**Product brief: striking carriage clock**

**Who and why**
- Buyers of wedding, retirement and anniversary gifts want a real mechanical clock for a shelf or mantelpiece.
- Product: a hand-wound carriage clock in the traditional style, with a folding handle, its pendulum in view and a strike on a bell.

**Use**
- Wound once a week; it still runs if wound a day late (8 days).
- Winding takes no more than 0.5 N m, with no loose tools.
- Strikes the number of the hour, and once at the half hour. The count always agrees with the hands. It can be heard 3 m away in a quiet room.
- The owner can correct the rate to within 1 minute a day without tools.
- Works on shelves up to 1.5° out of level in any direction.
- From the front, only dial, hands and pendulum show; no controls.

**Size and handling**
- At most 125 mm wide, 95 mm deep and 220 mm high with the handle raised.
- At most 2 kg.
- The handle takes 45 N upward anywhere along its grip, and folds flat.
- The pendulum survives being carried between rooms and sent by parcel.

**Environment and service**
- Living rooms, 10 to 30 °C, household dust.
- A repairer can take the works out without heat. Fasteners are ISO metric.

**Business**
- 10,000 a year.
- Works cost: €130 or less.
- Made by a clock and brassware works. There is no money for casting dies, and the assemblers do not file or match parts.

# The design

**1. The height limit sets the beat**

A half-second pendulum is 9.81/π² × 0.5² = 0.248 m long, more than the whole clock may be. I take 12,960 beats an hour. One full swing then lasts 0.556 s, and the working length is 77 mm.

The centre arbor turns once an hour. Three stages of 60 to 10 turn a 30-tooth escape wheel 216 times an hour, at two beats a tooth. A dead-beat anchor holds the wheel still between impulses.

Brass expands 19 millionths per kelvin, which costs 0.8 s a day per kelvin, or 16 s over the brief's 20 K. A plain brass rod will do.

**2. One mainspring for going and striking**

The usual strike has its own barrel and train. Two barrels of 39.6 mm side by side take 79 mm, so they would fit within 125 mm. They lose on cost: a second spring, barrel, set of arbors and winding square. A single blow each hour would be cheap, but it does not count the hours.

So the going train slowly lifts a heavy rack, and the rack falls on the hour. The price is a quiet blow.

**3. Spring and winding**

- The barrel (78 teeth) drives a pinion of 10, whose wheel of 60 drives a pinion of 12: 39 to 1. Eight days take 192/39 = 4.9 of the spring's 12 or so turns.
- The spring is 14 × 0.32 × 1420 mm and changes by about 34.5 N mm a turn. I estimate 0.43 N m fully wound, and 0.43 − 4.9 × 0.0345 = 0.26 N m on day eight. That is 260/39 = 6.7 N mm at the centre arbor before friction. A spring 15 mm high would give 0.46 and 0.28 N m, but leave only 0.04 N m for friction between the coils before the last turn passes 0.5 N m.
- The key is fixed at the back and 22 mm long, so 0.5 N m asks for 23 N at each end.

**4. A strike that follows the hour hand**

A cam on the centre arbor lifts the rack during the first half hour. On the hour the rack drops on to a twelve-step snail carried by the hour pipe, so the hour hand's own position sets the count. Each saw tooth that passes lifts and drops the hammer.

The rack's weight gives an estimated 7 N mm. The cam is cut to raise it 31.25° over 141° of turn, so lifting takes 7 × 31.25/141 = 1.6 N mm before friction.

The hammer spring averages less than 1 N mm over a lift of 5.5° (0.096 rad), so a blow has less than 0.1 mJ. The hammer rests 0.7 mm off the bell, and its thin bronze stem bends to let the head reach it.

The rack's rim (part of a 210-tooth gear) spins a star wheel 21 to 1, which rocks a weighted verge. I estimate 0.8 s a blow. A second cam holds the hammer clear while the rack rises, then drops it for the half hour.

**5. Pendulum in front, controls behind**

A pendulum behind the movement would be hidden, so the rod hangs before the front plate. It must pass the centre arbor, and a bow carries it round with about 0.4 mm to spare at the 6° banking. The 20 mm bob shows in a 47 × 24.6 mm oval window.

Key, setting knob, pendulum lock and rating nut are reached through a back door. The nut has an M2 thread: one turn moves the bob 0.4 mm, and 0.4/(2 × 77) × 1440 = 3.7 minutes a day.

**6. Carrying**

A knob turns a bronze catch, whose leaf presses the rod into a grooved post with about 4 N. Guard pins keep the suspension spring from kinking or unhooking.

The handle's arms are 4 mm brass rod. With 45 N at one end of the grip, one arm takes 36 N. Over a lever of 16.2 mm that is 36 × 16.2/6.28 = 93 MPa, and about 119 MPa on the inside of the lower bend. Lightly drawn brass rod yields at about 275 MPa, for a margin of 2.3. Fully soft it yields at about 110 MPa and would bend, so the order has to name the temper.

Each post is screwed to a steel clamp plate, and the tie rods hold that plate down. Its side strip spans 55 mm between rods: 36 × 55/4 = 495 N mm on 15.4 × 1.2 mm beside the screw hole, or 134 MPa. Soft strip yields from about 140 MPa, which would make this the tightest place in the path, and too tight for a handle that the clock is carried by. So both clamp plates are of HC300LA steel strip, which yields at 280 MPa or more, for a margin of 280/134 = 2.1; the hold of the rod nuts in this harder strip has to be tested.

**7. A case without casting dies**

Cast frames would need dies. Instead, rails are sawn from two drawn brass sections, whose plain band is 1.5 mm thick, then mitred and soldered. The thin walls also save mass. Four M3 tie rods run through tubular columns and clamp the case together, and the panes stand in the columns' grooves.

The movement, dial and bell stand on the lower deck and leave the case downward with it.

The feet screw 1.5 mm either way on the tie rods. A tilt of 1.5° across the diagonal needs 50.6 × tan 1.5° = 1.3 mm. Levelling the clock also puts the pendulum in beat.

**8. Fits instead of filing**

Flats on the arbors time both cams, the hammer lever and its tail. An eccentric bush sets the pallet depth, and the crutch is bent to set the beat. The snail's wheel is meshed by eye, and the hour hand is turned on its seat to suit.

**Making, at 10,000 a year**

- Decks, cover, door, dial, plates, levers and cams: blanked. Holes and webs stay at or above about one thickness.
- Bearing holes: drilled in a jig, and reamed from 2 mm up, since punched holes make poor bearings.
- Gear wheels: blanked, reamed and hobbed. Escape teeth and pallets are milled, with roots round to the cutter.
- Intermediate, third, fourth and escape arbors: turned, hobbed, hardened and ground. Shoulders lie below the pinion roots.
- Posts, feet, grip, knobs and bob: turned from bar.
- Handle arms and pendulum rod: bent from rod and wire.
- Bell: pressed from a round blank.
- Bought: glass, mainspring, suspension spring, washers, tie rods, spacers, screws, nuts, clips, pins and rivets.

**Assembly**

1. Drive wheels on to their arbors; fit the mainspring and press in the barrel lid.
2. Fit posts, studs and pillars to the front plate, stand the arbors in it, and close it with the back plate.
3. Add ratchet, key, knobs, catch and pendulum, then motion work and strike.
4. Clip on the dial, fit the hands, and screw the movement to the lower deck beside its bell. Set pallet depth, beat and rate on the bench.
5. Solder the frames; trap the handle between its posts and screw them to the upper clamp plate.
6. With the top upside down, thread on upper deck and columns. Slide in panes, back and door, then add the lower deck and plinth.
7. Tighten the tie nuts; add foot springs and feet.
8. Run for eight days, correct the rate, and lock the pendulum.

**Check against the brief**

- Size: met. 112 × 82 mm, and 197 mm high with the handle up (198.5 with the feet screwed out).
- Mass: to be weighed; estimated at 1.8 kg.
- Eight days: met in turns; whether 0.26 N m is enough on day eight is to be tested with aged oil.
- Winding effort: to be tested. The last turn takes 0.43 N m before friction, which leaves 0.5 − 0.43 = 0.07 N m, or 16%, for friction between the coils. More than that would still miss.
- Strike count: met by the snail and the half-hour cam in normal running, but missed in setting. If the owner pushes the hands on before the blows end, that hour is cut short; the next is right again. The brief says "always", so either the setting work must be made to wait for the blows, or the buyer must say whether a note to the owner will do.
- Strike heard at 3 m: to be tested. This is the main weakness, and the price of one spring. If the bell is too faint, the hammer spring must be stronger and the rack heavier.
- Rate correction: met. A quarter turn is 0.9 minutes a day.
- Shelf slope: met; 1.3 of 1.5 mm used.
- Plain front: partly missed. No controls show, but the bell and the barrel's lower part can be seen through the window behind the bob. A screen there would cut off the rating nut from the door, so I ask the buyer: may they stay in view?
- Handle: met by calculation for 45 N if the arms are not soft, with a margin of 2.1 in the clamp plate, which deserves a pull test. It folds 92.5° each way on to the cover.
- Carrying and parcel: to be tested. The leaf's 4 N holds the rod up to about 16 times the pendulum's weight, which a dropped parcel can exceed, so padding or a stop behind the leaf has to be worked out first.
- Temperature: met, 16 s a day over the range.
- Dust: to be tested. There are no seals, and the door stands 0.6 mm off the back panel.
- Service: met; no joint is unsoldered, and threads are ISO metric.
- No filing or matching: met; the settings left remove no metal.
- Works cost: not costed; every piece and the assembly time have to be priced against the €130 before release. One mainspring, blanked parts and sawn rails serve it.
- Still open: the hands may only be set forward, because the cams' steps bar the way back. What a forced turn does to the rack's finger and the hammer lever has to be calculated, and the knob may need a slipping clutch.

design.py (build123d, millimetres) builds the pieces and their assembly, and ends with product, the parts list, where each made piece names the folder of its shop programs. Its other words: bodies: what moves as one, the first standing still; joins: how the copies of a body hold; joints: a tree, each at 0 in the pose drawn; after: joints that move first; holds_by: the pair that keeps a setting, or hand, or load; stops: copies that meet at the end of a range; couples: gears, screws, belts and cables; followers: pushed along until they touch; springs: their two ends; order: each copy with the way it comes from, and how far; show: about six seconds of the product at work; pushed: stays until it is moved on; bends: pressed aside as the other moves; limbs: a latch, tab or flap that bends as part of its piece; carries: the load of its use; yearly: how many are made in a year; spec: the ratings, loads, sizes and flows of such a product. Part 1 of 3:

FILE: design.py
"""Brass 8-day carriage clock with pendulum window and gravity rack strike."""

from math import acos, asin, atan2, cos, degrees, pi, radians, sin, sqrt, tan

from build123d import *


# Case
WIDTH, DEPTH = 112, 82
BASE_Z, FLOOR_Z, CEILING_Z, TOP_Z = 12, 30.5, 148.5, 162.5
ROOM = CEILING_Z - FLOOR_Z
DECK_T, DECK_INSET, COVER_T, COVER_INSET = 1.2, 4, 1, 2.5
BAND_INSET, OGEE_H = 6.5, 4.7
RAIL_WALL, LEDGE = 1.5, 2
CLAMP_T, CLAMP_SINK, BASE_SINK, CLAMP_WINDOW = 1.2, 3.5, 9, (58, 48)  # plates inside cornice and plinth
SPACER_D, LOWER_SPACER, UPPER_SPACER = 6, 7, 8  # 0.1 short, so that the plates grip the frames first
BASE_RAIL_H, TOP_RAIL_H = FLOOR_Z - DECK_T - BASE_Z, TOP_Z - CEILING_Z - DECK_T
COLUMN_X, COLUMN_Y, SHAFT_D = 42.5, 27.5, 10
COLUMNS = [(-COLUMN_X, -COLUMN_Y), (COLUMN_X, -COLUMN_Y), (COLUMN_X, COLUMN_Y), (-COLUMN_X, COLUMN_Y)]
PLINTH_H, CAPITAL_H = 9, 16.5
SHAFT_L = ROOM - PLINTH_H - CAPITAL_H
SHAFT_BORE, SPIGOT_D, SPIGOT_L, ROD_HOLE, ROD_Z, ROD_L = 5, 4.8, 3, 3.2, 6.5, 155
PANE_T, PANE_PLAY, GROOVE_W, GROOVE_R = 2, 0.6, 2.4, 3.5
FLUTE_R, FLUTE_DEPTH, FLUTE_END, FLUTE_RAMP = 1.5, 0.6, 3, 7
FLUTE = [(FLUTE_END, -0.05), (FLUTE_END + FLUTE_RAMP, FLUTE_DEPTH), (SHAFT_L - FLUTE_END - FLUTE_RAMP, FLUTE_DEPTH), (SHAFT_L - FLUTE_END, -0.05)]
FOOT_D = 22
FOOT_THREAD, FOOT_SPRING = 7.5, (4, 5, 10)  # the feet screw 1.5 either way to level the clock; their springs as bore, outside and free length
POST_X, POST_D, POST_H, PIVOT_H, PIVOT_BORE, PIVOT_DEPTH = 40, 10, 9.5, 6, 4.1, 6
ARM_D, ARM_R, ARM_ANGLE, ARM_RISE, ARM_LOW, ARM_HIGH = 4, 5, 120, 22.5, 9.5, 10
ARM_SLANT = (ARM_RISE - 2 * ARM_R * (1 - cos(radians(ARM_ANGLE)))) / sin(radians(ARM_ANGLE))
ARM_X, PIVOT_Z, HANDLE_FOLD = POST_X + 0.7, TOP_Z + COVER_T + PIVOT_H, 92.5
GRIP_D, GRIP_L, GRIP_GROOVE, GRIP_COVE, GRIP_COVE_DEPTH = 10, 49, 7.3, 1.5, 0.8
GRIP_BORE, GRIP_SOCKET = 4.1, 8
DOOR_W, DOOR_T, DOOR_GAP, OPENING = 66, 2, 0.6, (58, 111)
DOOR_PIVOT, DOOR_HEEL, DOOR_TOP, HINGE_HOLE = 1.9, (3, 0.5), 0.3, 2.1
HINGE = (DOOR_W / 2 - DOOR_T / 2, COLUMN_Y + PANE_T / 2 + DOOR_GAP + DOOR_T / 2)
LATCH, LATCH_T, LATCH_FLATS, LATCH_FLATS_L, KNOB_STEM = (-24, FLOOR_Z + ROOM / 2), 1, 2.3, 4.3, 9
LATCH_WIDTH, LATCH_TAIL, LATCH_TURN, KNOB_D, KNOB_L, KNOB_MARK = 7, 4, 90, 12, 6, (1, 0.5)
DOOR_SWING = 143.5

# Fasteners: ISO metric coarse threads, ISO 4032 nuts, ISO 7089 washers, DIN 6799 clips
M2_HOLE, M3_HOLE, PITCH, THREAD_L, NUT_H, WASHER_T, M3_WASHER_T, CLINCH_HOLE = 2.2, 3.4, {2: 0.4, 3: 0.5}, 6, 2.4, 0.3, 0.5, 4.2
STUD_GROOVE, STUD_CLIP_T, CENTRE_GROOVE, CENTRE_CLIP_T = 1.5, 0.4, 2.3, 0.6
TENSION_D, TENSION_T, TENSION_FREE, TENSION_GAP = 11, 0.15, 0.5, 0.3  # dished washers that press with 14 to 17 N
DOWEL_D, DOWEL_L = 2, 6  # ISO 2338

# Dial and movement are drawn as seen from the front; w runs forward from the middle of the case.
CENTRE = Vector(0, 108.8)
DIAL_W, DIAL_T, DIAL_WIDTH = 19.9, 0.6, 79.6
DIAL_TAB, DIAL_TAB_X, DIAL_GAP, DIAL_FOOT_R, DIAL_FOOT_HOLE = 6, 20, 0.2, 30, 2.1  # tabs in the floor, and feet behind the chapter ring
RING_OD, RING_ID, RING_T, RING_BEVEL = 66, 37, 0.8, 0.5
DOT_R, DOTS, MINUTE_DOT, HOUR_DOT, DOT_DEPTH = 30.5, 60, 0.6, 1.1, 0.3
WINDOW_Z, WINDOW, RIM_W = 51.7, (23.5, 12.3), 2.5
HAND_T, HOUR_HAND_W, MINUTE_HAND_W, HAND_NUT_H = 0.7, 21.9, 22.9, 2
HAND_FLATS, HOUR_HAND_BORE, COLLAR_D, COLLAR_H = 1.5, 3.5, 4.15, 0.9
HOUR, MINUTE, SWING = 4, 17, -3.5

# Movement
PLATE_T, PLATE_WIDTH, PLATE_TOP, FRONT_W, BACK_W = 2, 70, 146, 5.5, -16.5
FACE_W, REAR_W = FRONT_W + PLATE_T, BACK_W - PLATE_T
FORE, AFT = FRONT_W - 0.1, BACK_W + 0.1  # arbor shoulders: 0.2 of end play
PLATE_EYES = [((12, 131), 14), ((-14, 138), 8), ((21, 80), 16)]  # openings for oiling and inspection
PILLARS = [Vector(x, z) for z in (64, 141) for x in (-26, 26)]
PILLAR_D, PILLAR_THREAD = 6, 3.3
LEG_WIDTH, LEG_REACH, LEG_SCREW, ARCH_Z, ARCH_R = 6, 11, 7.5, 65.5, 18
LEG_X = (PLATE_WIDTH - LEG_WIDTH) / 2
BUSH_D, BUSH_THROW, BUSH_HEAD, BUSH_HEAD_D, BUSH_FLATS = 3, 0.3, 2.5, 7, 5.5
RUN, PRESS, LIGHT_PRESS, KEY_PRESS, STAKE, EDGE, LEAD_IN, BACKLASH = 0.05, 0.03, 0.02, 0.05, 0.3, 0.1, 0.4, 0.04
PIVOT_HOLE, OIL_SINK, SHANK_D, WHEEL_T, WHEEL_BORE, PINION_L = 1, 2, 1.8, 1, 2, 3.5
PIVOT_D, HARD_BORE = PIVOT_HOLE - RUN, WHEEL_BORE + LIGHT_PRESS / 2  # an eye of hard steel takes half the interference
GREAT_T, INTERMEDIATE_T, INTERMEDIATE_BORE, INTERMEDIATE_PINION_L, CENTRE_BORE, MOTION_BORE, PIPE_BORE, ANCHOR_T = 2.5, 1.5, 3, 4, 4.5, 4, 2.2, 1.5

# The barrel turns once in 39 hours, the escape wheel 216 times an hour: 12,960 beats. Gears, as module, teeth and shift
BARREL_GEAR, LARGE_PINION = (0.5, 78, -0.4), (0.5, 10, 0.4)
INTERMEDIATE_GEAR, CENTRE_PINION, CENTRE_GEAR = (0.5, 60, -0.3), (0.5, 12, 0.3), (0.5, 60, -0.4)
TRAIN_GEAR, SMALL_PINION = (0.4, 60, -0.4), (0.4, 10, 0.4)
CANNON_GEAR, MINUTE_GEAR = (0.6, 15, 0.2), (0.6, 45, -0.2)
MINUTE_PINION, HOUR_GEAR = (0.6, 12, 0.3), (0.6, 48, -0.3)
ESCAPE_R, ESCAPE_TEETH, ESCAPE_DEPTH, IMPULSE, LOCK, DROP = 11, 30, 1.9, 2, 1.2, 1.6
LIFT = IMPULSE + LOCK
ROOT_R = 0.5  # left by the cutter between milled teeth


def polar(radius, angle):
    return Vector(radius * cos(radians(angle)), radius * sin(radians(angle)))


def bearing(start, end):
    return degrees(atan2(end.Y - start.Y, end.X - start.X))


def spacing(wheel, pinion):
    return wheel[0] * (wheel[1] + pinion[1]) / 2


def tip_d(gear):
    return round(gear[0] * (gear[1] + 2 + 2 * gear[2]), 2)


# Arbors and their layers
PALLET, ANCHOR_ANGLE = Vector(0, 135), 30
INTERMEDIATE = CENTRE + polar(spacing(INTERMEDIATE_GEAR, CENTRE_PINION), -50)
BARREL = INTERMEDIATE + polar(spacing(BARREL_GEAR, LARGE_PINION), -112)
THIRD = CENTRE + polar(spacing(CENTRE_GEAR, LARGE_PINION), 195)
ESCAPE = PALLET - polar(ESCAPE_R * sqrt(2), ANCHOR_ANGLE)
STAGE = spacing(TRAIN_GEAR, SMALL_PINION)
FOURTH = THIRD + polar(STAGE, bearing(THIRD, ESCAPE) + degrees(acos((ESCAPE - THIRD).length / 2 / STAGE)))
MOTION = CENTRE + polar(spacing(MINUTE_GEAR, CANNON_GEAR), 145)
DIAL_FEET = [CENTRE + polar(DIAL_FOOT_R, a) for a in (30, 210)]
INTERMEDIATE_W, CENTRE_W, THIRD_W, FOURTH_W, ESCAPE_W = -14.5, -4, -6.5, -9, -11.5
CLIP_W, CRUTCH_W, ROD_W, HUB_W, MOTION_W, CAM_W, SNAIL_W, HOUR_W, STUD_W = -15.6, 4, 11.2, 12.8, 13.1, 14.5, 15.8, 17.3, 18.2
CLUTCH_W, INTERMEDIATE_PINION_W, ANCHOR_W = CENTRE_W + WHEEL_T, INTERMEDIATE_W + INTERMEDIATE_T, ESCAPE_W + (WHEEL_T - ANCHOR_T) / 2

# The mainspring has 12 turns and gives about 0.43 N m wound, 0.26 after the 4.9 turns of eight days. Barrel and winding
BARREL_W, BARREL_L, DRUM_D, DRUM_BORE, BARREL_FLOOR, LID_T, CORE_D = -12.3, 16.4, 37, 35, 1, 1, 8
SPRING_T, SPRING_H, SPRING_TURNS, HOOK_W, HOOK_L = 0.32, 14, 21, 1.5, 7
SPRING_W = BARREL_W + BARREL_FLOOR + 0.2
SQUARE, SQUARE_HOLE, RATCHET_W, RATCHET_T, RATCHET_R, RATCHET_TEETH, RATCHET_DEPTH = 4.2, 4.35, REAR_W - 2.3, 2, 9, 18, 1.2
KEY_L, KEY_WIDTH, KEY_H, KEY_T = 22, 17, 7.2, 1.5
CLICK, CLICK_T, CLICK_EYE, STUD_SEAT, LEAF_T = BARREL + Vector(-11, 8.6), 1.2, 4, 3, 0.8
LEAF_SCREWS = [BARREL + Vector(x, 13.6) for x in (-29, -35)]

# The pendulum swings as one of 77 mm, 216 beats a minute
BOB_D, BOB_DROP, BOB_BACK_D, BOB_BACK, BOB_RIM, BOB_FACE, BOB_CONE = 20, 81.7, 14, -2, 3.7, 6.2, 1.3
NUT_D, NUT_T, NUT_DROP, NUT_SLOT, KEYWAY = 11, 2.8, 3, (14, 3, 5.8), (2.1, 0.5, 3.8)  # a turn of the nut is 4 minutes a day
ROD_D, ROD_X, ROD_TOP, ROD_END, ROD_FLAT, ROD_THREAD = 2, -0.4, 3.2, 90.2, 7, 8.5
BOW_R, BOW_ANGLE, BOW_SLANT = 4, 50, 4.5
BOW_HALF = 2 * BOW_R * sin(radians(BOW_ANGLE)) + BOW_SLANT * cos(radians(BOW_ANGLE))
BOW_START = PALLET.Y - CENTRE.Y - BOW_HALF
JOG_R, JOG_ANGLE, JOG_SLANT, JOG_START = 3, 25, 4.9, 72.5  # the joggle keys the bob, and brings its weight under the spring
JOG = 2 * JOG_R * (1 - cos(radians(JOG_ANGLE))) + JOG_SLANT * sin(radians(JOG_ANGLE))
JOG_END = JOG_START + 2 * JOG_R * sin(radians(JOG_ANGLE)) + JOG_SLANT * cos(radians(JOG_ANGLE))
FLEX_L, FLEX_T, FLEX_WIDTH, CHOP, CHOP_Z, PIN_D, PIN_HOLE = 6, 0.05, 2, (0.5, 4, 3), 5, 1, 1.1
HOOK_NECK, HOOK_HEAD, KEYHOLE_D, KEYHOLE_Z, GUARD_GAP = 0.9, (1.8, 0.5), 2, 8, 0.7
GUARDS = [PALLET + Vector(x, -CHOP_Z) for x in (-HOOK_NECK - HOOK_HEAD[1] - GUARD_GAP - DOWEL_D / 2, CHOP[0] + GUARD_GAP + DOWEL_D / 2)]
COCK, COCK_D, COCK_SLIT, COCK_END = PALLET + Vector(CHOP[0] / 2, CHOP_Z), 4, (0.6, 4.5), 13.7
CRUTCH_T, CRUTCH_L, CRUTCH_WIDTH, CRUTCH_REACH, FORK_ROOT, FORK_W = 0.8, 14, 5.5, 8.5, 5.3, 2.08
CRUTCH_WINDOW = (0, 121.5), (14, 5)
BANKING, BANKING_DROPS, BANKING_D, SPOOL_D, SPOOL_WAIST = 6, (66, 61), 3, 6.5, 1.6
BANKING_PINS = [PALLET + Vector(ROD_X + side * (ROD_D + BANKING_D) / 2, -drop).rotate(Axis.Z, side * BANKING) for side, drop in zip((-1, 1), BANKING_DROPS)]
CATCH_L, CATCH_T, CATCH_BORE, CATCH_LEAF, CATCH_NOSE, CATCH_ROOT, CATCH_SQUEEZE, CATCH_BEND, CATCH_TURN = 24, 1, 2.5, 1, 1.2, Vector(17, 13), 0.3, 1.6, 56.8
CATCH = BANKING_PINS[1] - polar(CATCH_L + ROD_D + BANKING_D / 2, BANKING)

# Strike: the rack's weight, 7 N mm, lifts and drops the hammer once a tooth
RACK_DISTANCE, RACK_ANGLE, FINGER_L, FINGER_ANGLE, RACK_STEP, RACK_SPARE = 18, 45, 16.5, 44, 2.5, 0.15
RACK, HAMMER = CENTRE - polar(RACK_DISTANCE, RACK_ANGLE), Vector(31, 92)
RACK_GEAR, RACK_SPAN, RACK_T, RACK_W, RACK_BORE, FINGER_TIP = (0.4, 210, -0.4), (-17, 52), 2, 14.65, 3.5, 0.9
SECTOR_T, SECTOR_INNER, SECTOR_NOTCH, SECTOR_RAMP, SECTOR_HOOK, SECTOR_LEAD = 3, 26, (34, -3), 42, 55, 0.1
SECTOR_RIVETS = [(polar(35, a), 2.1) for a in (0, 26)]
TAIL_L, TAIL_ANGLE, TAIL_T, TAIL_W, HAMMER_LIFT, HAMMER_HOLD = 9, 232, 1, 13.1, 5.5, 7.2
LEVER_L, LEVER_ANGLE, LEVER_T, LEVER_W, HAMMER_CAM_T, HAMMER_CAM_W = 35, 158.4, 1, -1.15, 1.5, -1.4
CAM_KEY, HAMMER_CAM_KEY, LEVER_KEY, TAIL_KEY = (3, 1.1), (5, 2.1), (3.5, 1.3), (2, 0.7)  # each bore, and the flat in it that times the strike
HOLD_MINUTES, LIFT_MINUTES = (1, 6), (5.5, 29)  # first the hammer is lifted clear, then the rack
STEM_D, STEM_L, HEAD_D, HEAD_L, COLLAR, SOLDER_GAP = 0.8, 50, 8.5, 4, 4.5, 0.1
WIRE_D, WIRE_W, WIRE_R, WIRE_FOOT, WIRE_L, WIRE_FREE = 0.3, -3.5, 1.5, 6, 53, 16
BELL_D, BELL_H, BELL_T, BELL_R, BELL_Z, BELL_GAP = 30, 14, 1, 11, 38, 0.7
BELL = (HAMMER.X - HEAD_L / 2 - BELL_GAP - BELL_D / 2, 10)
BELL_POST_L = BELL_Z + BELL_H - BELL_T - FLOOR_Z

# Governor: the falling rack spins a star wheel, whose teeth rock a weighted verge six times a blow
GOVERNOR, GOVERNOR_PINION_W, GOVERNOR_PINION_L = RACK + polar(spacing(RACK_GEAR, SMALL_PINION), 13.5), 14.3, 2.7
STAR_R, STAR_ROOT, STAR_TEETH, STAR_TIP, STAR_W = 10.2, 8.5, 20, 0.3, ANCHOR_W + ANCHOR_T - WHEEL_T
VERGE_DISTANCE, VERGE_ANGLE, VERGE_SPAN, VERGE_R, VERGE_NOSE = 12.4, 130, 3.5, 10.15, 0.5
VERGE = GOVERNOR + polar(VERGE_DISTANCE, VERGE_ANGLE)
BALANCE_ENDS, WEIGHT_D, WEIGHT_L = [Vector(x, 0) for x in (-14.5, 14.5)], 11, 5.7

UP, CONE = (Align.CENTER, Align.CENTER, Align.MIN), None


def finger(teeth):
    """Where the rack's finger stands, from the centre arbor, when the rack has fallen so many teeth."""
    return RACK - CENTRE + polar(FINGER_L, RACK_ANGLE + FINGER_ANGLE - teeth * RACK_STEP)


def turned(start, *steps, bore=0):
    """A stepped round along z with broken edges; each step is a diameter, or a CONE that leads onto a seat, and the z at which it ends."""
    points, z = [(bore / 2, start)], start
    sizes = [bore, *(d for d, _ in steps), bore]
    for before, (d, end), after in zip(sizes, steps, sizes[2:]):
        if d is not CONE:
            points += [(d / 2 - EDGE, z), (d / 2, z + EDGE)] if before is not CONE and d - before > 0.6 else [(d / 2, z)]
            points += [(d / 2, end - EDGE), (d / 2 - EDGE, end)] if after is not CONE and d - after > 0.6 else [(d / 2, end)]
        z = end
    with BuildPart() as part:
        with BuildSketch(Plane.XZ):
            Polygon(*points, (bore / 2, z), align=None)
        revolve()
    return part.part


def wheel_seat(start, end, press=PRESS):
    """The steps of an arbor from its rear pivot to the end of a seat that a wheel is driven onto."""
    return (PIVOT_D, AFT), (SHANK_D, start - LEAD_IN), (CONE, start), (WHEEL_BORE + press, end)


def keyed_hole(d, flat):
    """A bore with a flat toward +x."""
    return Circle(d / 2) - Pos(flat + d / 2, 0) * Rectangle(d, d)


def keyed(blank, *seats):
    """An arbor with flats toward +x; each seat is the bore that it takes, and where the flat starts and ends."""
    with BuildPart() as part:
        add(blank)
        for (d, flat), start, end in seats:
            with Locations((flat + LIGHT_PRESS / 2, 0, start)):
                Box(d, 2 * d, end - start, align=(Align.MIN, Align.CENTER, Align.MIN), mode=Mode.SUBTRACT)
    return part.part


def drilled(d, depth):
    """What a blind hole takes away along +z, with the drill's point."""
    with BuildPart() as part:
        with BuildSketch(Plane.XZ):
            Polygon((0, 0), (d / 2, 0), (d / 2, depth), (0, depth + 0.3 * d), align=None)
        revolve()
    return part.part


def tapped(d, depth):
    with BuildPart() as part:
        add(drilled(d - PITCH[d], depth + 2 * PITCH[d]))
        Cylinder(d / 2, depth, align=UP)
    return part.part


def teeth(gear):
    """The outline of an involute gear of 20 degrees, with one tooth on +x."""
    module, count, shift = gear
    pitch, slope = module * count / 2, radians(20)
    root, tip = pitch - module * (1.25 - shift), tip_d(gear) / 2

    def flank(radius, side, middle):
        roll = acos(min(pitch * cos(slope) / radius, 1))
        half = (module * (pi / 2 + 2 * shift * tan(slope)) - BACKLASH) / (2 * pitch) + tan(slope) - slope - tan(roll) + roll
        return polar(radius, middle + side * degrees(half))

    edges = []
    for k in range(count):
        rise, fall = ([flank(r, side, k * 360 / count) for r in (root, (root + tip) / 2, tip)] for side in (-1, 1))
        edges += [Edge.make_three_point_arc(*rise), Edge.make_line(rise[2], fall[2]), Edge.make_three_point_arc(*fall[::-1]),
                  Edge.make_line(fall[0], flank(root, -1, (k + 1) * 360 / count))]
    return Face(Wire(edges))


def pinion(blank, gear, start, end):
    """A turned blank with leaves hobbed from start to end."""
    with BuildPart() as part:
        add(blank)
        with BuildSketch(Plane.XY.offset(start)):
            Circle(tip_d(gear))
            add(teeth(gear), mode=Mode.SUBTRACT)
        extrude(amount=end - start, mode=Mode.SUBTRACT)
    return part.part


def staked(blank, d, z):
    """A seat of diameter d whose end, at z, is spread into a countersink."""
    with BuildPart() as part:
        add(blank)
        with BuildSketch(Plane.XZ):
            Polygon((d / 2 - STAKE, z), (d / 2, z - STAKE), (d / 2 + STAKE, z), align=None)
        revolve()
    return part.part


def crossings(radius, hub=3.8):
    """Four windows that leave a hub and spokes."""
    with BuildSketch() as sketch:
        Circle(radius)
        Circle(hub, mode=Mode.SUBTRACT)
        Rectangle(2 * radius + 1, 2, mode=Mode.SUBTRACT)
        Rectangle(2, 2 * radius + 1, mode=Mode.SUBTRACT)
        fillet(sketch.vertices(), 0.6)
    return sketch.sketch


def wheel(gear, bore, thickness=WHEEL_T, hub=3.8):
    with BuildPart() as part:
        with BuildSketch():
            add(teeth(gear))
            add(crossings(tip_d(gear) / 2 - 3, hub), mode=Mode.SUBTRACT)
            Circle(bore / 2, mode=Mode.SUBTRACT)
        extrude(amount=thickness)
    return part.part


def plate(outline, thickness, holes=()):
    """A flat piece; each hole is a place and a diameter."""
    with BuildPart() as part:
        with BuildSketch():
            add(outline)
            for place, d in holes:
                with Locations(place):
                    Circle(d / 2, mode=Mode.SUBTRACT)
        extrude(amount=thickness, dir=(0, 0, 1))
    return part.part


def angle(leg, height, thickness):
    """The section of an angle with its heel at the origin, bent at a radius of one thickness."""
    with BuildSketch() as sketch:
        Polygon((0, 0), (leg, 0), (leg, thickness), (thickness, thickness), (thickness, height), (0, height), align=None)
        fillet(sketch.vertices().sort_by_distance((thickness, thickness))[0], thickness)
        fillet(sketch.vertices().sort_by_distance((0, 0))[0], 2 * thickness)
    return sketch.sketch

# ---- Case

def rail_section(height, sink):
    """Band, ogee and the ledge for the clamp plate; x runs outward from the skirt's edge."""
    band, inner, seat = -BAND_INSET, -BAND_INSET - RAIL_WALL, sink + CLAMP_T
    with BuildSketch() as sketch:
        with BuildLine():
            Polyline((-3.7, OGEE_H), (band, OGEE_H), (band, height), (inner, height), (inner, seat + RAIL_WALL),
                     (inner - LEDGE, seat + RAIL_WALL), (inner - LEDGE, seat), (inner, seat), (inner, 0), (0, 0), (0, 0.7))
            RadiusArc((0, 0.7), (-2.5, 3.4), 5)
            RadiusArc((-2.5, 3.4), (-3.7, OGEE_H), -2.5)
        make_face()
    return sketch.sketch


def rail(length, height, sink):
    with BuildPart() as part:
        with BuildSketch(Plane.YZ):
            add(rail_section(height, sink))
        extrude(amount=length / 2, both=True)
        with BuildSketch():
            Polygon((-length / 2, 0), (0, -length / 2), (length / 2, 0), align=None)
        extrude(amount=height, mode=Mode.INTERSECT)
    return part.part


def make_long_base_rail():
    return rail(WIDTH, BASE_RAIL_H, BASE_SINK)

def make_short_base_rail():
    return rail(DEPTH, BASE_RAIL_H, BASE_SINK)


def make_long_top_rail():
    return rail(WIDTH, TOP_RAIL_H, CLAMP_SINK)


def make_short_top_rail():
    return rail(DEPTH, TOP_RAIL_H, CLAMP_SINK)


ROD_HOLES = [(place, ROD_HOLE) for place in COLUMNS]
POSTS = [(-POST_X, 0), (POST_X, 0)]
LEG_SCREWS = [(x, -w - LEG_SCREW) for x in (-LEG_X, LEG_X) for w in (FRONT_W, REAR_W)]
DECK = RectangleRounded(WIDTH - 2 * DECK_INSET, DEPTH - 2 * DECK_INSET, 0.6)


def make_lower_deck():
    """It carries movement, dial and bell, which leave the case with it."""
    with BuildSketch() as sketch:
        add(DECK)
        with Locations(*[(x, -DIAL_W - DIAL_T / 2) for x in (-DIAL_TAB_X, DIAL_TAB_X)]):
            Rectangle(DIAL_TAB + 0.4, 1, mode=Mode.SUBTRACT)  # slots for the dial
    return plate(sketch.sketch, DECK_T, [*ROD_HOLES, (HINGE, HINGE_HOLE), (BELL, M3_HOLE), *[(place, ROD_HOLE) for place in LEG_SCREWS]])


def make_upper_deck():
    return plate(DECK, DECK_T, [*ROD_HOLES, (HINGE, HINGE_HOLE)])


def make_clamp_plate():
    inset = 2 * (BAND_INSET + RAIL_WALL + 0.15)
    outline = RectangleRounded(WIDTH - inset, DEPTH - inset, 2) - RectangleRounded(*CLAMP_WINDOW, 6)
    return plate(outline, CLAMP_T, [(place, CLINCH_HOLE) for place in COLUMNS] + [(place, M3_HOLE) for place in POSTS])


def make_top_cover():
    return plate(RectangleRounded(WIDTH - 2 * COVER_INSET, DEPTH - 2 * COVER_INSET, 0.5), COVER_T, [(place, 6.1) for place in POSTS])


def grooved(body):
    """A piece of a column with the grooves for two panes, toward +x and +y."""
    with BuildPart() as part:
        add(body)
        with PolarLocations(GROOVE_R, 2, angular_range=180):
            Box(SHAFT_D, GROOVE_W, 2 * ROOM, align=(Align.MIN, Align.CENTER, Align.CENTER), mode=Mode.SUBTRACT)
    return part.part


def shaft_blank():
    with BuildPart() as part:
        Cylinder(SHAFT_D / 2, SHAFT_L, align=UP, rotation=(0, 0, 45))
        Hole(SHAFT_BORE / 2)
    return part.part


def make_column_shaft():
    flute = Solid.make_loft([Wire.make_circle(FLUTE_R, Plane((SHAFT_D / 2 + FLUTE_R - depth, 0, z))) for z, depth in FLUTE], ruled=True)
    with BuildPart() as part:
        add(shaft_blank())
        with PolarLocations(0, 2, start_angle=180, angular_range=180):
            add(flute, mode=Mode.SUBTRACT)
    return grooved(part.part)


def spigot(height):
    """The end of a column piece's half section: spigot, rod hole and back to the foot."""
    radius = SPIGOT_D / 2
    return [(5.4, height), (radius, height), (radius, height + SPIGOT_L), (ROD_HOLE / 2, height + SPIGOT_L), (ROD_HOLE / 2, 0)]


def capital_blank():
    """Drawn from the deck toward the shaft."""
    with BuildPart() as part:
        with BuildSketch(Plane.XZ):
            with BuildLine():  # the coves are wide enough for a 1 mm round tool
                Polyline(*spigot(CAPITAL_H), (7.3, 0), (7.3, 1.8), (6.2, 3.8))
                ThreePointArc((6.2, 3.8), (6.15, 4.3), (6.5, 4.8))
                ThreePointArc((6.5, 4.8), (7.2, 5.8), (7.1, 6.8))
                Line((7.1, 6.8), (5.5, 11))
                ThreePointArc((5.5, 11), (5.5, 11.5), (5.85, 11.9))
                ThreePointArc((5.85, 11.9), (6.3, 12.65), (5.9, 13.35))
                ThreePointArc((5.9, 13.35), (5.55, 14), (5.9, 14.65))
                ThreePointArc((5.9, 14.65), (6.3, 15.6), (5.4, CAPITAL_H))
            make_face()
        revolve()
    return part.part


def column_base_blank():
    with BuildPart() as part:
        with BuildSketch(Plane.XZ):
            with BuildLine():
                Polyline(*spigot(PLINTH_H), (6.9, 0))
                ThreePointArc((6.9, 0), (7.3, 1.5), (6.3, 2.8))
                ThreePointArc((6.3, 2.8), (6.1, 4), (5.4, 4.9))
                ThreePointArc((5.4, 4.9), (5.1, 5.6), (5.6, 6.3))
                ThreePointArc((5.6, 6.3), (6.3, 7.7), (5.4, PLINTH_H))
            make_face()
        revolve()
    return part.part


def make_capital():
    return grooved(Rot(0, 0, 225) * capital_blank())


def make_column_base():
    return grooved(Rot(0, 0, 225) * column_base_blank())


def make_foot():
    with BuildPart() as part:
        with BuildSketch(Plane.XZ):
            Polygon((0, 0), (3, 0), (3.5, 0.5), (3.5, 3), (FOOT_D / 2, 5.2), (FOOT_D / 2, 6.2), (4, 7), (4, BASE_Z), (0, BASE_Z), align=None)
        revolve()
        with Locations(Pos(0, 0, BASE_Z) * Rot(180, 0, 0)):
            add(tapped(3, FOOT_THREAD), mode=Mode.SUBTRACT)  # M3 for the tie rod
    return part.part


FOOT_SPRING_L = BASE_SINK - NUT_H


def make_foot_spring():
    """It keeps a foot as it is set."""
    return make_washer(*FOOT_SPRING[:2], FOOT_SPRING_L)


POST_STEPS = (-COVER_T - CLAMP_SINK + 0.15, (6, 0), (POST_D, POST_H))


def post_blank():
    with BuildPart() as part:
        add(turned(*POST_STEPS))
        with BuildSketch(Plane.XZ):
            with Locations((POST_D / 2, POST_H)):
                Rectangle(0.7, 0.7, rotation=45)
        revolve(mode=Mode.SUBTRACT)
        with Locations((0, 0, POST_STEPS[0])):
            add(tapped(3, THREAD_L), mode=Mode.SUBTRACT)  # spigot and M3 thread
    return part.part


def make_handle_post():
    with BuildPart() as part:
        add(post_blank())
        with Locations(Pos(POST_D / 2, 0, PIVOT_H) * Rot(0, -90, 0)):
            add(drilled(PIVOT_BORE, PIVOT_DEPTH), mode=Mode.SUBTRACT)
    return part.part


def make_handle_arm():
    with BuildPart() as part:
        with BuildLine() as path:
            low = Line((0, 0), (ARM_LOW, 0))
            knee = JernArc(low @ 1, low % 1, ARM_R, ARM_ANGLE)
            slant = PolarLine(knee @ 1, ARM_SLANT, ARM_ANGLE)
            shoulder = JernArc(slant @ 1, slant % 1, ARM_R, -ARM_ANGLE)
            PolarLine(shoulder @ 1, ARM_HIGH, 0)
        with BuildSketch(Plane.YZ):
            Circle(ARM_D / 2)
        sweep(path=path.wire())
    return part.part


def make_grip():
    with BuildPart() as part:
        Cylinder(GRIP_D / 2, GRIP_L)
        chamfer(part.edges().filter_by(GeomType.CIRCLE), 0.5)
        with Locations((0, 0, -GRIP_GROOVE), (0, 0, GRIP_GROOVE)):
            Torus(GRIP_D / 2 + GRIP_COVE - GRIP_COVE_DEPTH, GRIP_COVE, mode=Mode.SUBTRACT)
        with Locations(*[Rot(turn, 0, 0) * Pos(0, 0, -GRIP_L / 2) for turn in (0, 180)]):
            add(drilled(GRIP_BORE, GRIP_SOCKET), mode=Mode.SUBTRACT)
    return part.part


def pane(half_span):
    return Rectangle(2 * (half_span - GROOVE_R) - PANE_PLAY, ROOM - PANE_PLAY)


def make_front_pane():
    return plate(pane(COLUMN_X), PANE_T)


def make_side_pane():
    return plate(pane(COLUMN_Y), PANE_T)


def make_back_panel():
    """Open to the floor, so that key and knobs pass when the case is taken off."""
    return plate(pane(COLUMN_X) - Pos(0, -ROOM / 2) * RectangleRounded(OPENING[0], 2 * OPENING[1], 4), PANE_T)


LATCH_STOP = Vector(LATCH_WIDTH + DOWEL_D, LATCH_TAIL + DOWEL_D) / 2


def door_blank(holes=()):
    """As blanked, with a square tab at each end of the hinge. Its heel keeps the lower edge off the deck."""
    with BuildSketch() as sketch:
        with Locations((DOOR_W / 2, -ROOM / 2)):
            Rectangle(DOOR_HEEL[0], 2 * DOOR_HEEL[1], align=(Align.MAX, Align.MIN))
        with Locations((0, (DOOR_HEEL[1] - DOOR_TOP) / 2)):
            Rectangle(DOOR_W, ROOM - DOOR_HEEL[1] - DOOR_TOP)
        with Locations((HINGE[0], 0)):
            Rectangle(DOOR_T, ROOM + 2 * DECK_T)
    return plate(sketch.sketch, DOOR_T, [((LATCH[0], 0), 3.2), *holes])


def make_door():
    with BuildPart() as part:
        add(door_blank([(LATCH_STOP + Vector(LATCH[0], 0), DOWEL_D)]))
        for shoulder, way in ((-ROOM / 2, -1), (ROOM / 2 - DOOR_TOP, 1)):
            with BuildSketch(Plane((HINGE[0], shoulder, DOOR_T / 2), z_dir=(0, way, 0))):
                Circle(DOOR_T)
                Circle(DOOR_PIVOT / 2, mode=Mode.SUBTRACT)
            extrude(amount=2 * DECK_T, mode=Mode.SUBTRACT)
    return part.part


def with_flats(blank, across, start, end):
    with BuildPart() as part:
        add(blank)
        with Locations((0, 0, (start + end) / 2)), GridLocations(across + 2, 0, 2, 1):
            Box(2, 8, end - start, mode=Mode.SUBTRACT)
    return part.part


def door_knob_blank():  # knurled, M3
    return turned(-KNOB_L - 2, (KNOB_D, -2), (7, 0), (3, KNOB_STEM))


def make_door_knob():
    """The groove in its face lies along the latch: level when shut."""
    with BuildPart() as part:
        add(with_flats(door_knob_blank(), LATCH_FLATS, KNOB_STEM - LATCH_FLATS_L, KNOB_STEM))
        with Locations((0, 0, -KNOB_L - 2)):
            Box(KNOB_D + 1, *KNOB_MARK, align=UP, mode=Mode.SUBTRACT)
    return part.part


def make_latch():
    """Its tail meets the stop pin when shut, and its blade a quarter turn later."""
    outline = Pos(-3, 0) * SlotCenterToCenter(6, LATCH_WIDTH) + Pos(3, 0) * RectangleRounded(6.5, LATCH_TAIL, 0.8)
    return plate(outline - (Circle(1.6) & Rectangle(LATCH_FLATS + 0.15, 4)), LATCH_T)


# ---- Dial and hands

def make_dial():
    with BuildSketch() as sketch:
        with Locations((0, FLOOR_Z + ROOM / 2)):
            Rectangle(DIAL_WIDTH, ROOM - 2 * DIAL_GAP)
        with Locations((0, FLOOR_Z)), GridLocations(2 * DIAL_TAB_X, 0, 2, 1):
            Rectangle(DIAL_TAB, 2 * DECK_T)
        with Locations((0, WINDOW_Z)):
            Ellipse(*WINDOW, mode=Mode.SUBTRACT)
    return plate(sketch.sketch, DIAL_T, [(CENTRE, 6.4), *[(p, DIAL_FOOT_HOLE) for p in DIAL_FEET]])


DIAL_CLIP_W = FRONT_W - STUD_CLIP_T - 0.05


def make_dial_foot():
    """Soldered to the dial and clipped behind the front plate, it keeps the dial at its distance from the hands."""
    return turned(DIAL_CLIP_W - 0.8, (2 - RUN, DIAL_CLIP_W), (STUD_GROOVE, FRONT_W), (2 - RUN, FACE_W), (4.5, DIAL_W), (DIAL_FOOT_HOLE - SOLDER_GAP, DIAL_W + DIAL_T - 0.1))


def make_chapter_ring():
    with BuildPart() as part:
        Cylinder(RING_OD / 2, RING_T, align=UP)
        Hole(RING_ID / 2)
        chamfer(part.edges().group_by(Axis.Z)[-1], RING_BEVEL)
        for count, d in ((DOTS, MINUTE_DOT), (12, HOUR_DOT)):
            with Locations((0, 0, RING_T)), PolarLocations(DOT_R, count):
                Hole(d / 2, DOT_DEPTH)
    return part.part


def make_window_rim():
    return plate(Ellipse(WINDOW[0] + RIM_W, WINDOW[1] + RIM_W) - Ellipse(*WINDOW), RING_T)


def hand_outline(stem, rounds):
    """A hand that points to 12: half widths along its stem, and round lobes as x, y and radius, both mirrored."""
    with BuildSketch() as sketch:
        Polygon(*stem, *[(-x, y) for x, y in stem[::-1]], align=None)
        for x, y, radius in rounds:
            with Locations(*{(x, y), (-x, y)}):
                Circle(radius)
    return sketch.sketch


def make_minute_hand():
    outline = hand_outline([(1, 0), (1, 6), (1.6, 11), (1.4, 14), (0.8, 16), (0.8, 20), (0.5, 25), (0.35, 31.5)],
                           [(0, 0, 3.3), (1.2, 8.5, 1.4), (0, 17.5, 2.2), (0, 20.6, 1.2), (0, 22.2, 1), (0, 23.7, 0.85)])
    return plate(outline - (Circle(1.05) & Rectangle(HAND_FLATS + 0.1, 3)), HAND_T, [((0, 17.5), 2.6), ((-1.1, 8.5), 1.3), ((1.1, 8.5), 1.3)])


def hour_hand_blank():
    outline = hand_outline([(1.4, 0), (1.4, 5.5), (2.7, 9.5), (5.4, 13.4), (4.1, 16.3), (2.9, 14.2), (1.3, 16), (1.3, 18), (0.4, 23.5)],
                           [(0, 0, 3.5), (3.9, 12, 2.1), (0, 17.6, 1.5), (0, 20.6, 1.1)])
    eyes = [((side * x, y), d) for side in (-1, 1) for x, y, d in ((3.9, 12, 2.8), (1.2, 10.2, 1.7))]
    return plate(outline, HAND_T, [((0, 13.3), 2.4), *eyes])


def make_hour_hand():
    with BuildPart() as part:
        add(hour_hand_blank())
        with BuildSketch():
            Circle(COLLAR_D / 2)  # a drawn collar that grips the hour pipe
        extrude(amount=-COLLAR_H)
        Hole(HOUR_HAND_BORE / 2)
    return part.part


def make_hand_nut():
    with BuildPart() as part:
        Cylinder(2.8, HAND_NUT_H, align=UP)
        fillet(part.edges().group_by(Axis.Z)[-1], 1.4)
        Hole(1)  # M2
    return part.part


# ---- Frame of the movement

BUSH_TURN = ANCHOR_ANGLE - 90
BUSH = PALLET - polar(BUSH_THROW, BUSH_TURN)
FRONT_PIVOTS, BACK_PIVOTS = [THIRD, FOURTH, ESCAPE, VERGE, PALLET], [THIRD, FOURTH, ESCAPE, VERGE, GOVERNOR, HAMMER]
PLATE_HOLES = [(p, 3.5) for p in PILLARS] + [(INTERMEDIATE, 2), (CATCH, 3)]
FRONT_HOLES = (PLATE_HOLES + [(BARREL, 4), (CENTRE, 3.5), (HAMMER, 2.5), (GOVERNOR, 2.5)] + [(p, STUD_SEAT) for p in (MOTION, RACK, COCK, *BANKING_PINS)]
               + [(p, DOWEL_D) for p in GUARDS] + [(p, 2) for p in DIAL_FEET])
BACK_HOLES = PLATE_HOLES + [(BARREL, 6), (CENTRE, 2.5), (BUSH, BUSH_D)]


def plate_outline(bottom, front):
    """A plate on two legs that end at that height. The crutch reaches through the front one."""
    with BuildSketch() as sketch:
        with Locations((0, bottom)):
            Rectangle(PLATE_WIDTH, PLATE_TOP - bottom, align=(Align.CENTER, Align.MIN))
        fillet(sketch.vertices().group_by(Axis.Y)[-1], 4)
        RectangleRounded(PLATE_WIDTH - 2 * LEG_WIDTH, 2 * ARCH_Z, ARCH_R, mode=Mode.SUBTRACT)
        for place, d in PLATE_EYES:
            with Locations(place):
                Circle(d / 2, mode=Mode.SUBTRACT)
        if front:
            with Locations(CRUTCH_WINDOW[0]):
                SlotOverall(*CRUTCH_WINDOW[1], mode=Mode.SUBTRACT)
    return sketch.sketch


def movement_plate(front, holes, pivots):
    """Both legs are bent forward and tapped M3; the pivot holes have oil sinks outside."""
    with BuildPart() as part:
        add(plate(plate_outline(FLOOR_Z + 2 * PLATE_T, front), PLATE_T, holes))
        for x in (-LEG_X, LEG_X):
            with BuildSketch(Plane.YZ.offset(x)):
                with Locations((FLOOR_Z, 0)):
                    add(angle(3 * PLATE_T, LEG_REACH, PLATE_T))
            extrude(amount=LEG_WIDTH / 2, both=True)
            with Locations((x, FLOOR_Z, LEG_SCREW)):
                Cylinder(3 / 2, 3 * PLATE_T, rotation=(90, 0, 0), mode=Mode.SUBTRACT)
        with Locations(*[Pos(p.X, p.Y, PLATE_T * front) * Rot(0 if front else 180, 0, 0) for p in pivots]):
            CounterSinkHole(PIVOT_HOLE / 2, OIL_SINK / 2, counter_sink_angle=90)
    return part.part


def make_front_plate():
    return movement_plate(True, FRONT_HOLES, FRONT_PIVOTS)


def make_back_plate():
    with BuildPart() as part:
        add(movement_plate(False, BACK_HOLES + [(p, 2) for p in LEAF_SCREWS], BACK_PIVOTS))
        with Locations((CLICK.X, CLICK.Y, PLATE_T)):
            CounterSinkHole(STUD_SEAT / 2, STUD_SEAT / 2 + STAKE, counter_sink_angle=90)
    return part.part


def depthing_bush_blank():
    return turned(REAR_W - BUSH_HEAD, (BUSH_HEAD_D, REAR_W), (BUSH_D + LIGHT_PRESS, BACK_W))


def make_depthing_bush():
    """Turned in the plate by a 5.5 spanner, with 1 N m at most, it sets how deep the pallets stand in the teeth."""
    with BuildPart() as part:
        add(with_flats(depthing_bush_blank(), BUSH_FLATS, REAR_W - BUSH_HEAD, REAR_W - 0.3))
        with Locations((BUSH_THROW, 0, BACK_W)):
            Hole(PIVOT_HOLE / 2)
    return part.part


def make_pillar():
    return turned(REAR_W - PILLAR_THREAD, (3, REAR_W), (2.3, REAR_W + 0.9), (3.5 - RUN, BACK_W), (PILLAR_D, FRONT_W),
                  (3.5 - RUN, FACE_W - 0.9), (2.3, FACE_W), (3, FACE_W + PILLAR_THREAD))


def make_stud():
    return turned(FRONT_W, (STUD_SEAT + PRESS, FACE_W), (4.5, HUB_W - 0.1), (2 - RUN, STUD_W + 0.1), (STUD_GROOVE, STUD_W + 0.15 + STUD_CLIP_T), (2 - RUN, STUD_W + 1.2))


# ---- Barrel and winding

LID_W = BARREL_W + BARREL_L - LID_T
HOOK_MIDDLE = SPRING_W + SPRING_H / 2

def hook_slot(radius):
    """The slot on +x that takes a tongue of the mainspring."""
    with BuildPart() as part:
        with BuildSketch(Plane.YZ.offset(radius)):
            with Locations((0, HOOK_MIDDLE)):
                SlotOverall(HOOK_L, HOOK_W, rotation=90)
        extrude(amount=3)
    return part.part


def barrel_blank():
    with BuildPart() as part:
        add(turned(BARREL_W, (tip_d(BARREL_GEAR), BARREL_W + GREAT_T), (DRUM_D, BARREL_W + BARREL_L), bore=7))
        for d, start in ((DRUM_BORE, BARREL_W + BARREL_FLOOR), (DRUM_BORE + 0.5, LID_W)):
            with Locations((0, 0, start)):
                Cylinder(d / 2, BARREL_L, align=UP, mode=Mode.SUBTRACT)
    return part.part

def make_barrel():
    with BuildPart() as part:
        add(barrel_blank())
        add(hook_slot(DRUM_BORE / 2 - 1), mode=Mode.SUBTRACT)
    return pinion(part.part, BARREL_GEAR, BARREL_W, BARREL_W + GREAT_T)


def make_barrel_lid():
    return turned(LID_W, (DRUM_BORE + 0.58, LID_W + LID_T), bore=5)


def barrel_arbor_blank():
    with BuildPart() as part:
        add(turned(RATCHET_W - KEY_T + 0.1, (6 - RUN, AFT), (7 - RUN, SPRING_W - 0.1), (CORE_D, LID_W - 0.1), (5 - RUN, FORE), (4 - RUN, FACE_W)))
        with Locations((0, 0, RATCHET_W - KEY_T + 0.1)):
            add(tapped(2, 4.5), mode=Mode.SUBTRACT)
    return part.part


def make_barrel_arbor():
    with BuildPart() as part:
        add(barrel_arbor_blank())
        with BuildSketch(Plane.XY.offset(RATCHET_W + RATCHET_T)):
            Circle(CORE_D / 2)
            Rectangle(SQUARE, SQUARE, mode=Mode.SUBTRACT)
        extrude(amount=-5, mode=Mode.SUBTRACT)
        add(hook_slot(CORE_D / 2 - 1.5), mode=Mode.SUBTRACT)
    return part.part


def make_mainspring():  # evenly spaced half circles
    """Half wound; a tongue at each end is hooked into arbor and barrel."""
    first, last = CORE_D / 2 + 0.05, DRUM_BORE / 2 - 0.05 - SPRING_T
    step = (last - first) / (2 * SPRING_TURNS)
    with BuildPart() as part:
        with BuildSketch(Plane.XY.offset(SPRING_W)):
            with BuildLine():
                for start in (first, first + SPRING_T):
                    for k in range(2 * SPRING_TURNS):
                        side, radius = (-1) ** k, start + k * step
                        ThreePointArc((side * radius, 0), (-side * step / 2, side * (radius + step / 2)), (-side * (radius + step), 0))
                for radius in (first, last):
                    Line((radius, 0), (radius + SPRING_T, 0))
            make_face()
        extrude(amount=SPRING_H, dir=(0, 0, 1))
        with Locations((first - 0.35, 0, HOOK_MIDDLE), (last + 0.65, 0, HOOK_MIDDLE)):
            Box(1.3, HOOK_W - 0.04, HOOK_L - HOOK_W)
    return part.part


def make_ratchet():
    corners = [polar(r, 90 + k * 360 / RATCHET_TEETH + lag) for k in range(RATCHET_TEETH) for r, lag in ((RATCHET_R, -2), (RATCHET_R, 0), (RATCHET_R - RATCHET_DEPTH, 0))]
    return plate(Polygon(*corners, align=None) - Rectangle(SQUARE_HOLE, SQUARE_HOLE), RATCHET_T)


def make_key():
    with BuildPart() as part:
        with BuildSketch(Plane.YZ):
            with Locations((-KEY_WIDTH / 2, 0)):
                add(angle(KEY_WIDTH / 2, KEY_H, KEY_T))
            mirror(about=Plane.YZ)
        extrude(amount=KEY_L / 2, both=True)
        fillet(part.edges().filter_by(Axis.Y).group_by(Axis.Z)[-1], 3)
        Box(SQUARE_HOLE, SQUARE_HOLE, 3 * KEY_T, mode=Mode.SUBTRACT)
    return part.part


def make_click():
    nose = (BARREL - CLICK).X - 0.08
    return plate(Circle(3.6) + Polygon((nose, -0.76), (nose, 1.8), (8, 3), (0, 3), (0, -3), (4.5, 0.4), (7.8, 0.3), align=None), CLICK_T, [((0, 0), CLICK_EYE)])


def click_stud_blank(proud=0.06):
    return turned(REAR_W - 2, (5.5, REAR_W - CLICK_T - 0.2), (CLICK_EYE - 0.2, REAR_W), (STUD_SEAT + PRESS, BACK_W + proud))


def make_click_stud():
    return staked(click_stud_blank(0), STUD_SEAT, BACK_W)


def make_click_spring():
    """Its nose stands 0.3 into the click: the preload."""
    with BuildSketch() as sketch:
        with Locations((LEAF_SCREWS[0] + LEAF_SCREWS[1]) / 2):
            SlotCenterToCenter(6, 6)
        with Locations(CLICK):
            Polygon((-17, 4.5), (4.4, 4.5), (5.4, 2.7), (6, 2.7), (6.8, 4.5), (6.4, 5.5), (-17, 5.5), align=None)
    return plate(sketch.sketch, LEAF_T, [(p, M2_HOLE) for p in LEAF_SCREWS])


# ---- Train and escapement

def train_arbor_blank(gear, seat_w):
    """Pivot, shank, seat for the wheel, pinion, body, pivot."""
    return turned(REAR_W, *wheel_seat(seat_w, seat_w + WHEEL_T), (tip_d(gear), seat_w + WHEEL_T + PINION_L), (2.5, FORE), (PIVOT_D, FACE_W))


def train_arbor(gear, seat_w):
    return pinion(train_arbor_blank(gear, seat_w), gear, seat_w + WHEEL_T, seat_w + WHEEL_T + PINION_L)


def make_third_arbor():
    return train_arbor(LARGE_PINION, THIRD_W)


def make_fourth_arbor():
    return train_arbor(SMALL_PINION, FOURTH_W)


def make_escape_arbor():
    return train_arbor(SMALL_PINION, ESCAPE_W)


def intermediate_arbor_blank():
    return turned(REAR_W, (2 - RUN, AFT), (2.8, INTERMEDIATE_W - LEAD_IN), (CONE, INTERMEDIATE_W), (INTERMEDIATE_BORE + PRESS, INTERMEDIATE_PINION_W),
                  (tip_d(LARGE_PINION), INTERMEDIATE_PINION_W + INTERMEDIATE_PINION_L), (3, FORE), (2 - RUN, FACE_W))


def make_intermediate_arbor():
    return pinion(intermediate_arbor_blank(), LARGE_PINION, INTERMEDIATE_PINION_W, INTERMEDIATE_PINION_W + INTERMEDIATE_PINION_L)


def make_intermediate_wheel():
    return wheel(INTERMEDIATE_GEAR, INTERMEDIATE_BORE, INTERMEDIATE_T)


CENTRE_LEAVES = (CENTRE_PINION, CLIP_W + CENTRE_CLIP_T, CENTRE_W)


def centre_pinion_blank(proud=0.1):
    return turned(CLIP_W + CENTRE_CLIP_T, (tip_d(CENTRE_PINION), CENTRE_W), (CENTRE_BORE + PRESS, CLUTCH_W + proud), bore=3)


def make_centre_pinion():
    return pinion(staked(centre_pinion_blank(0), CENTRE_BORE, CLUTCH_W), *CENTRE_LEAVES)


def make_centre_wheel():
    with BuildPart() as part:
        add(wheel(CENTRE_GEAR, CENTRE_BORE, hub=TENSION_D / 2 + 0.5))
        with Locations((0, 0, WHEEL_T)):
            CounterSinkHole(CENTRE_BORE / 2, CENTRE_BORE / 2 + STAKE, counter_sink_angle=90)
    return part.part


def make_train_wheel():
    return wheel(TRAIN_GEAR, WHEEL_BORE)


KNOB_W, ARBOR_END = REAR_W - 0.5, MINUTE_HAND_W + HAND_T + HAND_NUT_H
CENTRE_FLATS = (HAMMER_CAM_KEY, HAMMER_CAM_W, HAMMER_CAM_W + HAMMER_CAM_T), (CAM_KEY, CAM_W, SNAIL_W - 0.2)


def centre_arbor_blank():
    return turned(KNOB_W - 4, (2 + PRESS, KNOB_W), (2.5 - RUN, AFT), (3 - RUN, CLIP_W - 0.05), (CENTRE_GROOVE, CLIP_W + CENTRE_CLIP_T), (3 - RUN, CLUTCH_W + TENSION_GAP),
                  (6.5, HAMMER_CAM_W), (HAMMER_CAM_KEY[0] + KEY_PRESS, HAMMER_CAM_W + HAMMER_CAM_T), (4.1, FORE), (3.5 - RUN, HUB_W),
                  (CAM_KEY[0] + KEY_PRESS, SNAIL_W - 0.2), (PIPE_BORE - RUN, MINUTE_HAND_W), (2, ARBOR_END))


def make_centre_arbor():
    return with_flats(keyed(centre_arbor_blank(), *CENTRE_FLATS), HAND_FLATS, MINUTE_HAND_W, ARBOR_END)


def make_setting_knob():
    """Knurled; one sets the hands, and one works the pendulum's catch."""
    return turned(KNOB_W - KNOB_L - 2.5, (KNOB_D, KNOB_W - 2.5), (6, KNOB_W), bore=2)


ESCAPE_ROOT = ESCAPE_R - ESCAPE_DEPTH
ESCAPE_CORNERS = [polar(r, k * 360 / ESCAPE_TEETH + lead) for k in range(ESCAPE_TEETH) for r, lead in ((ESCAPE_ROOT, -7), (ESCAPE_R, -0.7), (ESCAPE_R, 0), (ESCAPE_ROOT, -1.8))]


def make_escape_wheel():
    """A tooth's leading corner lies on +x; the wheel turns anticlockwise."""
    with BuildSketch() as sketch:
        Polygon(*ESCAPE_CORNERS, align=None)
        fillet(sketch.vertices().group_by(lambda corner: round(Vector(corner).length))[0], ROOT_R)
        add(crossings(ESCAPE_ROOT - 1.6), mode=Mode.SUBTRACT)
    return plate(sketch.sketch, WHEEL_T, [((0, 0), WHEEL_BORE)])


def tooth_on_pallet(side, overlap):
    """The wheel's angle while a tooth bears on the entry (-1) or exit (1) pallet, that many degrees of swing before it escapes."""
    return ANCHOR_ANGLE + side * 45 - min(overlap / IMPULSE, 1) * (180 / ESCAPE_TEETH - DROP)


def by_escape(radius, angle):
    """A point given from the escape arbor, as seen from the pallet arbor."""
    return ESCAPE - PALLET + polar(radius, angle)


PALLET_FACES = [[by_escape(ESCAPE_R, tooth_on_pallet(side, t)).rotate(Axis.Z, side * (LIFT / 2 - t)) for t in (0, IMPULSE, 8, 11)] for side in (-1, 1)]
ANCHOR_HOLES = [(Vector(), HARD_BORE), (by_escape(15.5, ANCHOR_ANGLE - 15), 2)]  # the second locates it while the pallets are cut


def make_anchor():
    """A dead-beat anchor over 7.5 teeth; its impulse and locking faces are the track of a tooth's tip."""
    entry, leave = PALLET_FACES
    inner, outer = by_escape(ESCAPE_R + 1.8, ANCHOR_ANGLE - 43), [by_escape(ESCAPE_R + 4, ANCHOR_ANGLE + a) for a in (-54, 47)]
    with BuildSketch() as sketch:
        with BuildLine():
            for face in PALLET_FACES:
                Line(*face[:2])
                ThreePointArc(*face[1:])
            Line(entry[3], outer[0])
            ThreePointArc(outer[0], polar(3, ANCHOR_ANGLE), outer[1])
            Line(outer[1], leave[0])
            ThreePointArc(leave[3], by_escape(ESCAPE_R + 1.8, ANCHOR_ANGLE), inner)
            Line(inner, entry[0])
        make_face()
    return plate(sketch.sketch, ANCHOR_T, ANCHOR_HOLES)


def make_pallet_arbor():
    """One carries anchor and crutch, and one the verge."""
    return turned(REAR_W, *wheel_seat(ANCHOR_W, ANCHOR_W + ANCHOR_T, LIGHT_PRESS), (3, CRUTCH_W), (WHEEL_BORE + LIGHT_PRESS, CRUTCH_W + CRUTCH_T),
                  (CONE, CRUTCH_W + CRUTCH_T + LEAD_IN), (SHANK_D, FORE), (PIVOT_D, FACE_W))


# ---- Pendulum

def crutch_blank():
    """Hangs along -x from its eye, and its fork stands forward through the plate. It is bent to set the beat at the works."""
    with BuildPart() as part:
        with BuildSketch(Plane.XZ):
            with Locations((-CRUTCH_L, 0)):
                add(angle(CRUTCH_L + 3, CRUTCH_REACH, CRUTCH_T))
        extrude(amount=CRUTCH_WIDTH / 2, both=True)
        fillet(part.edges().filter_by(Axis.Z).group_by(Axis.X)[-1], 2)
        Hole(1)
    return part.part


def make_crutch():
    with BuildPart() as part:
        add(crutch_blank())
        with BuildSketch(Plane.YZ.offset(-CRUTCH_L)):
            with Locations((-ROD_X, FORK_ROOT + CRUTCH_REACH / 2)):
                SlotOverall(CRUTCH_REACH, FORK_W, rotation=90)
        extrude(amount=CRUTCH_T + 0.3, mode=Mode.SUBTRACT)
    return part.part
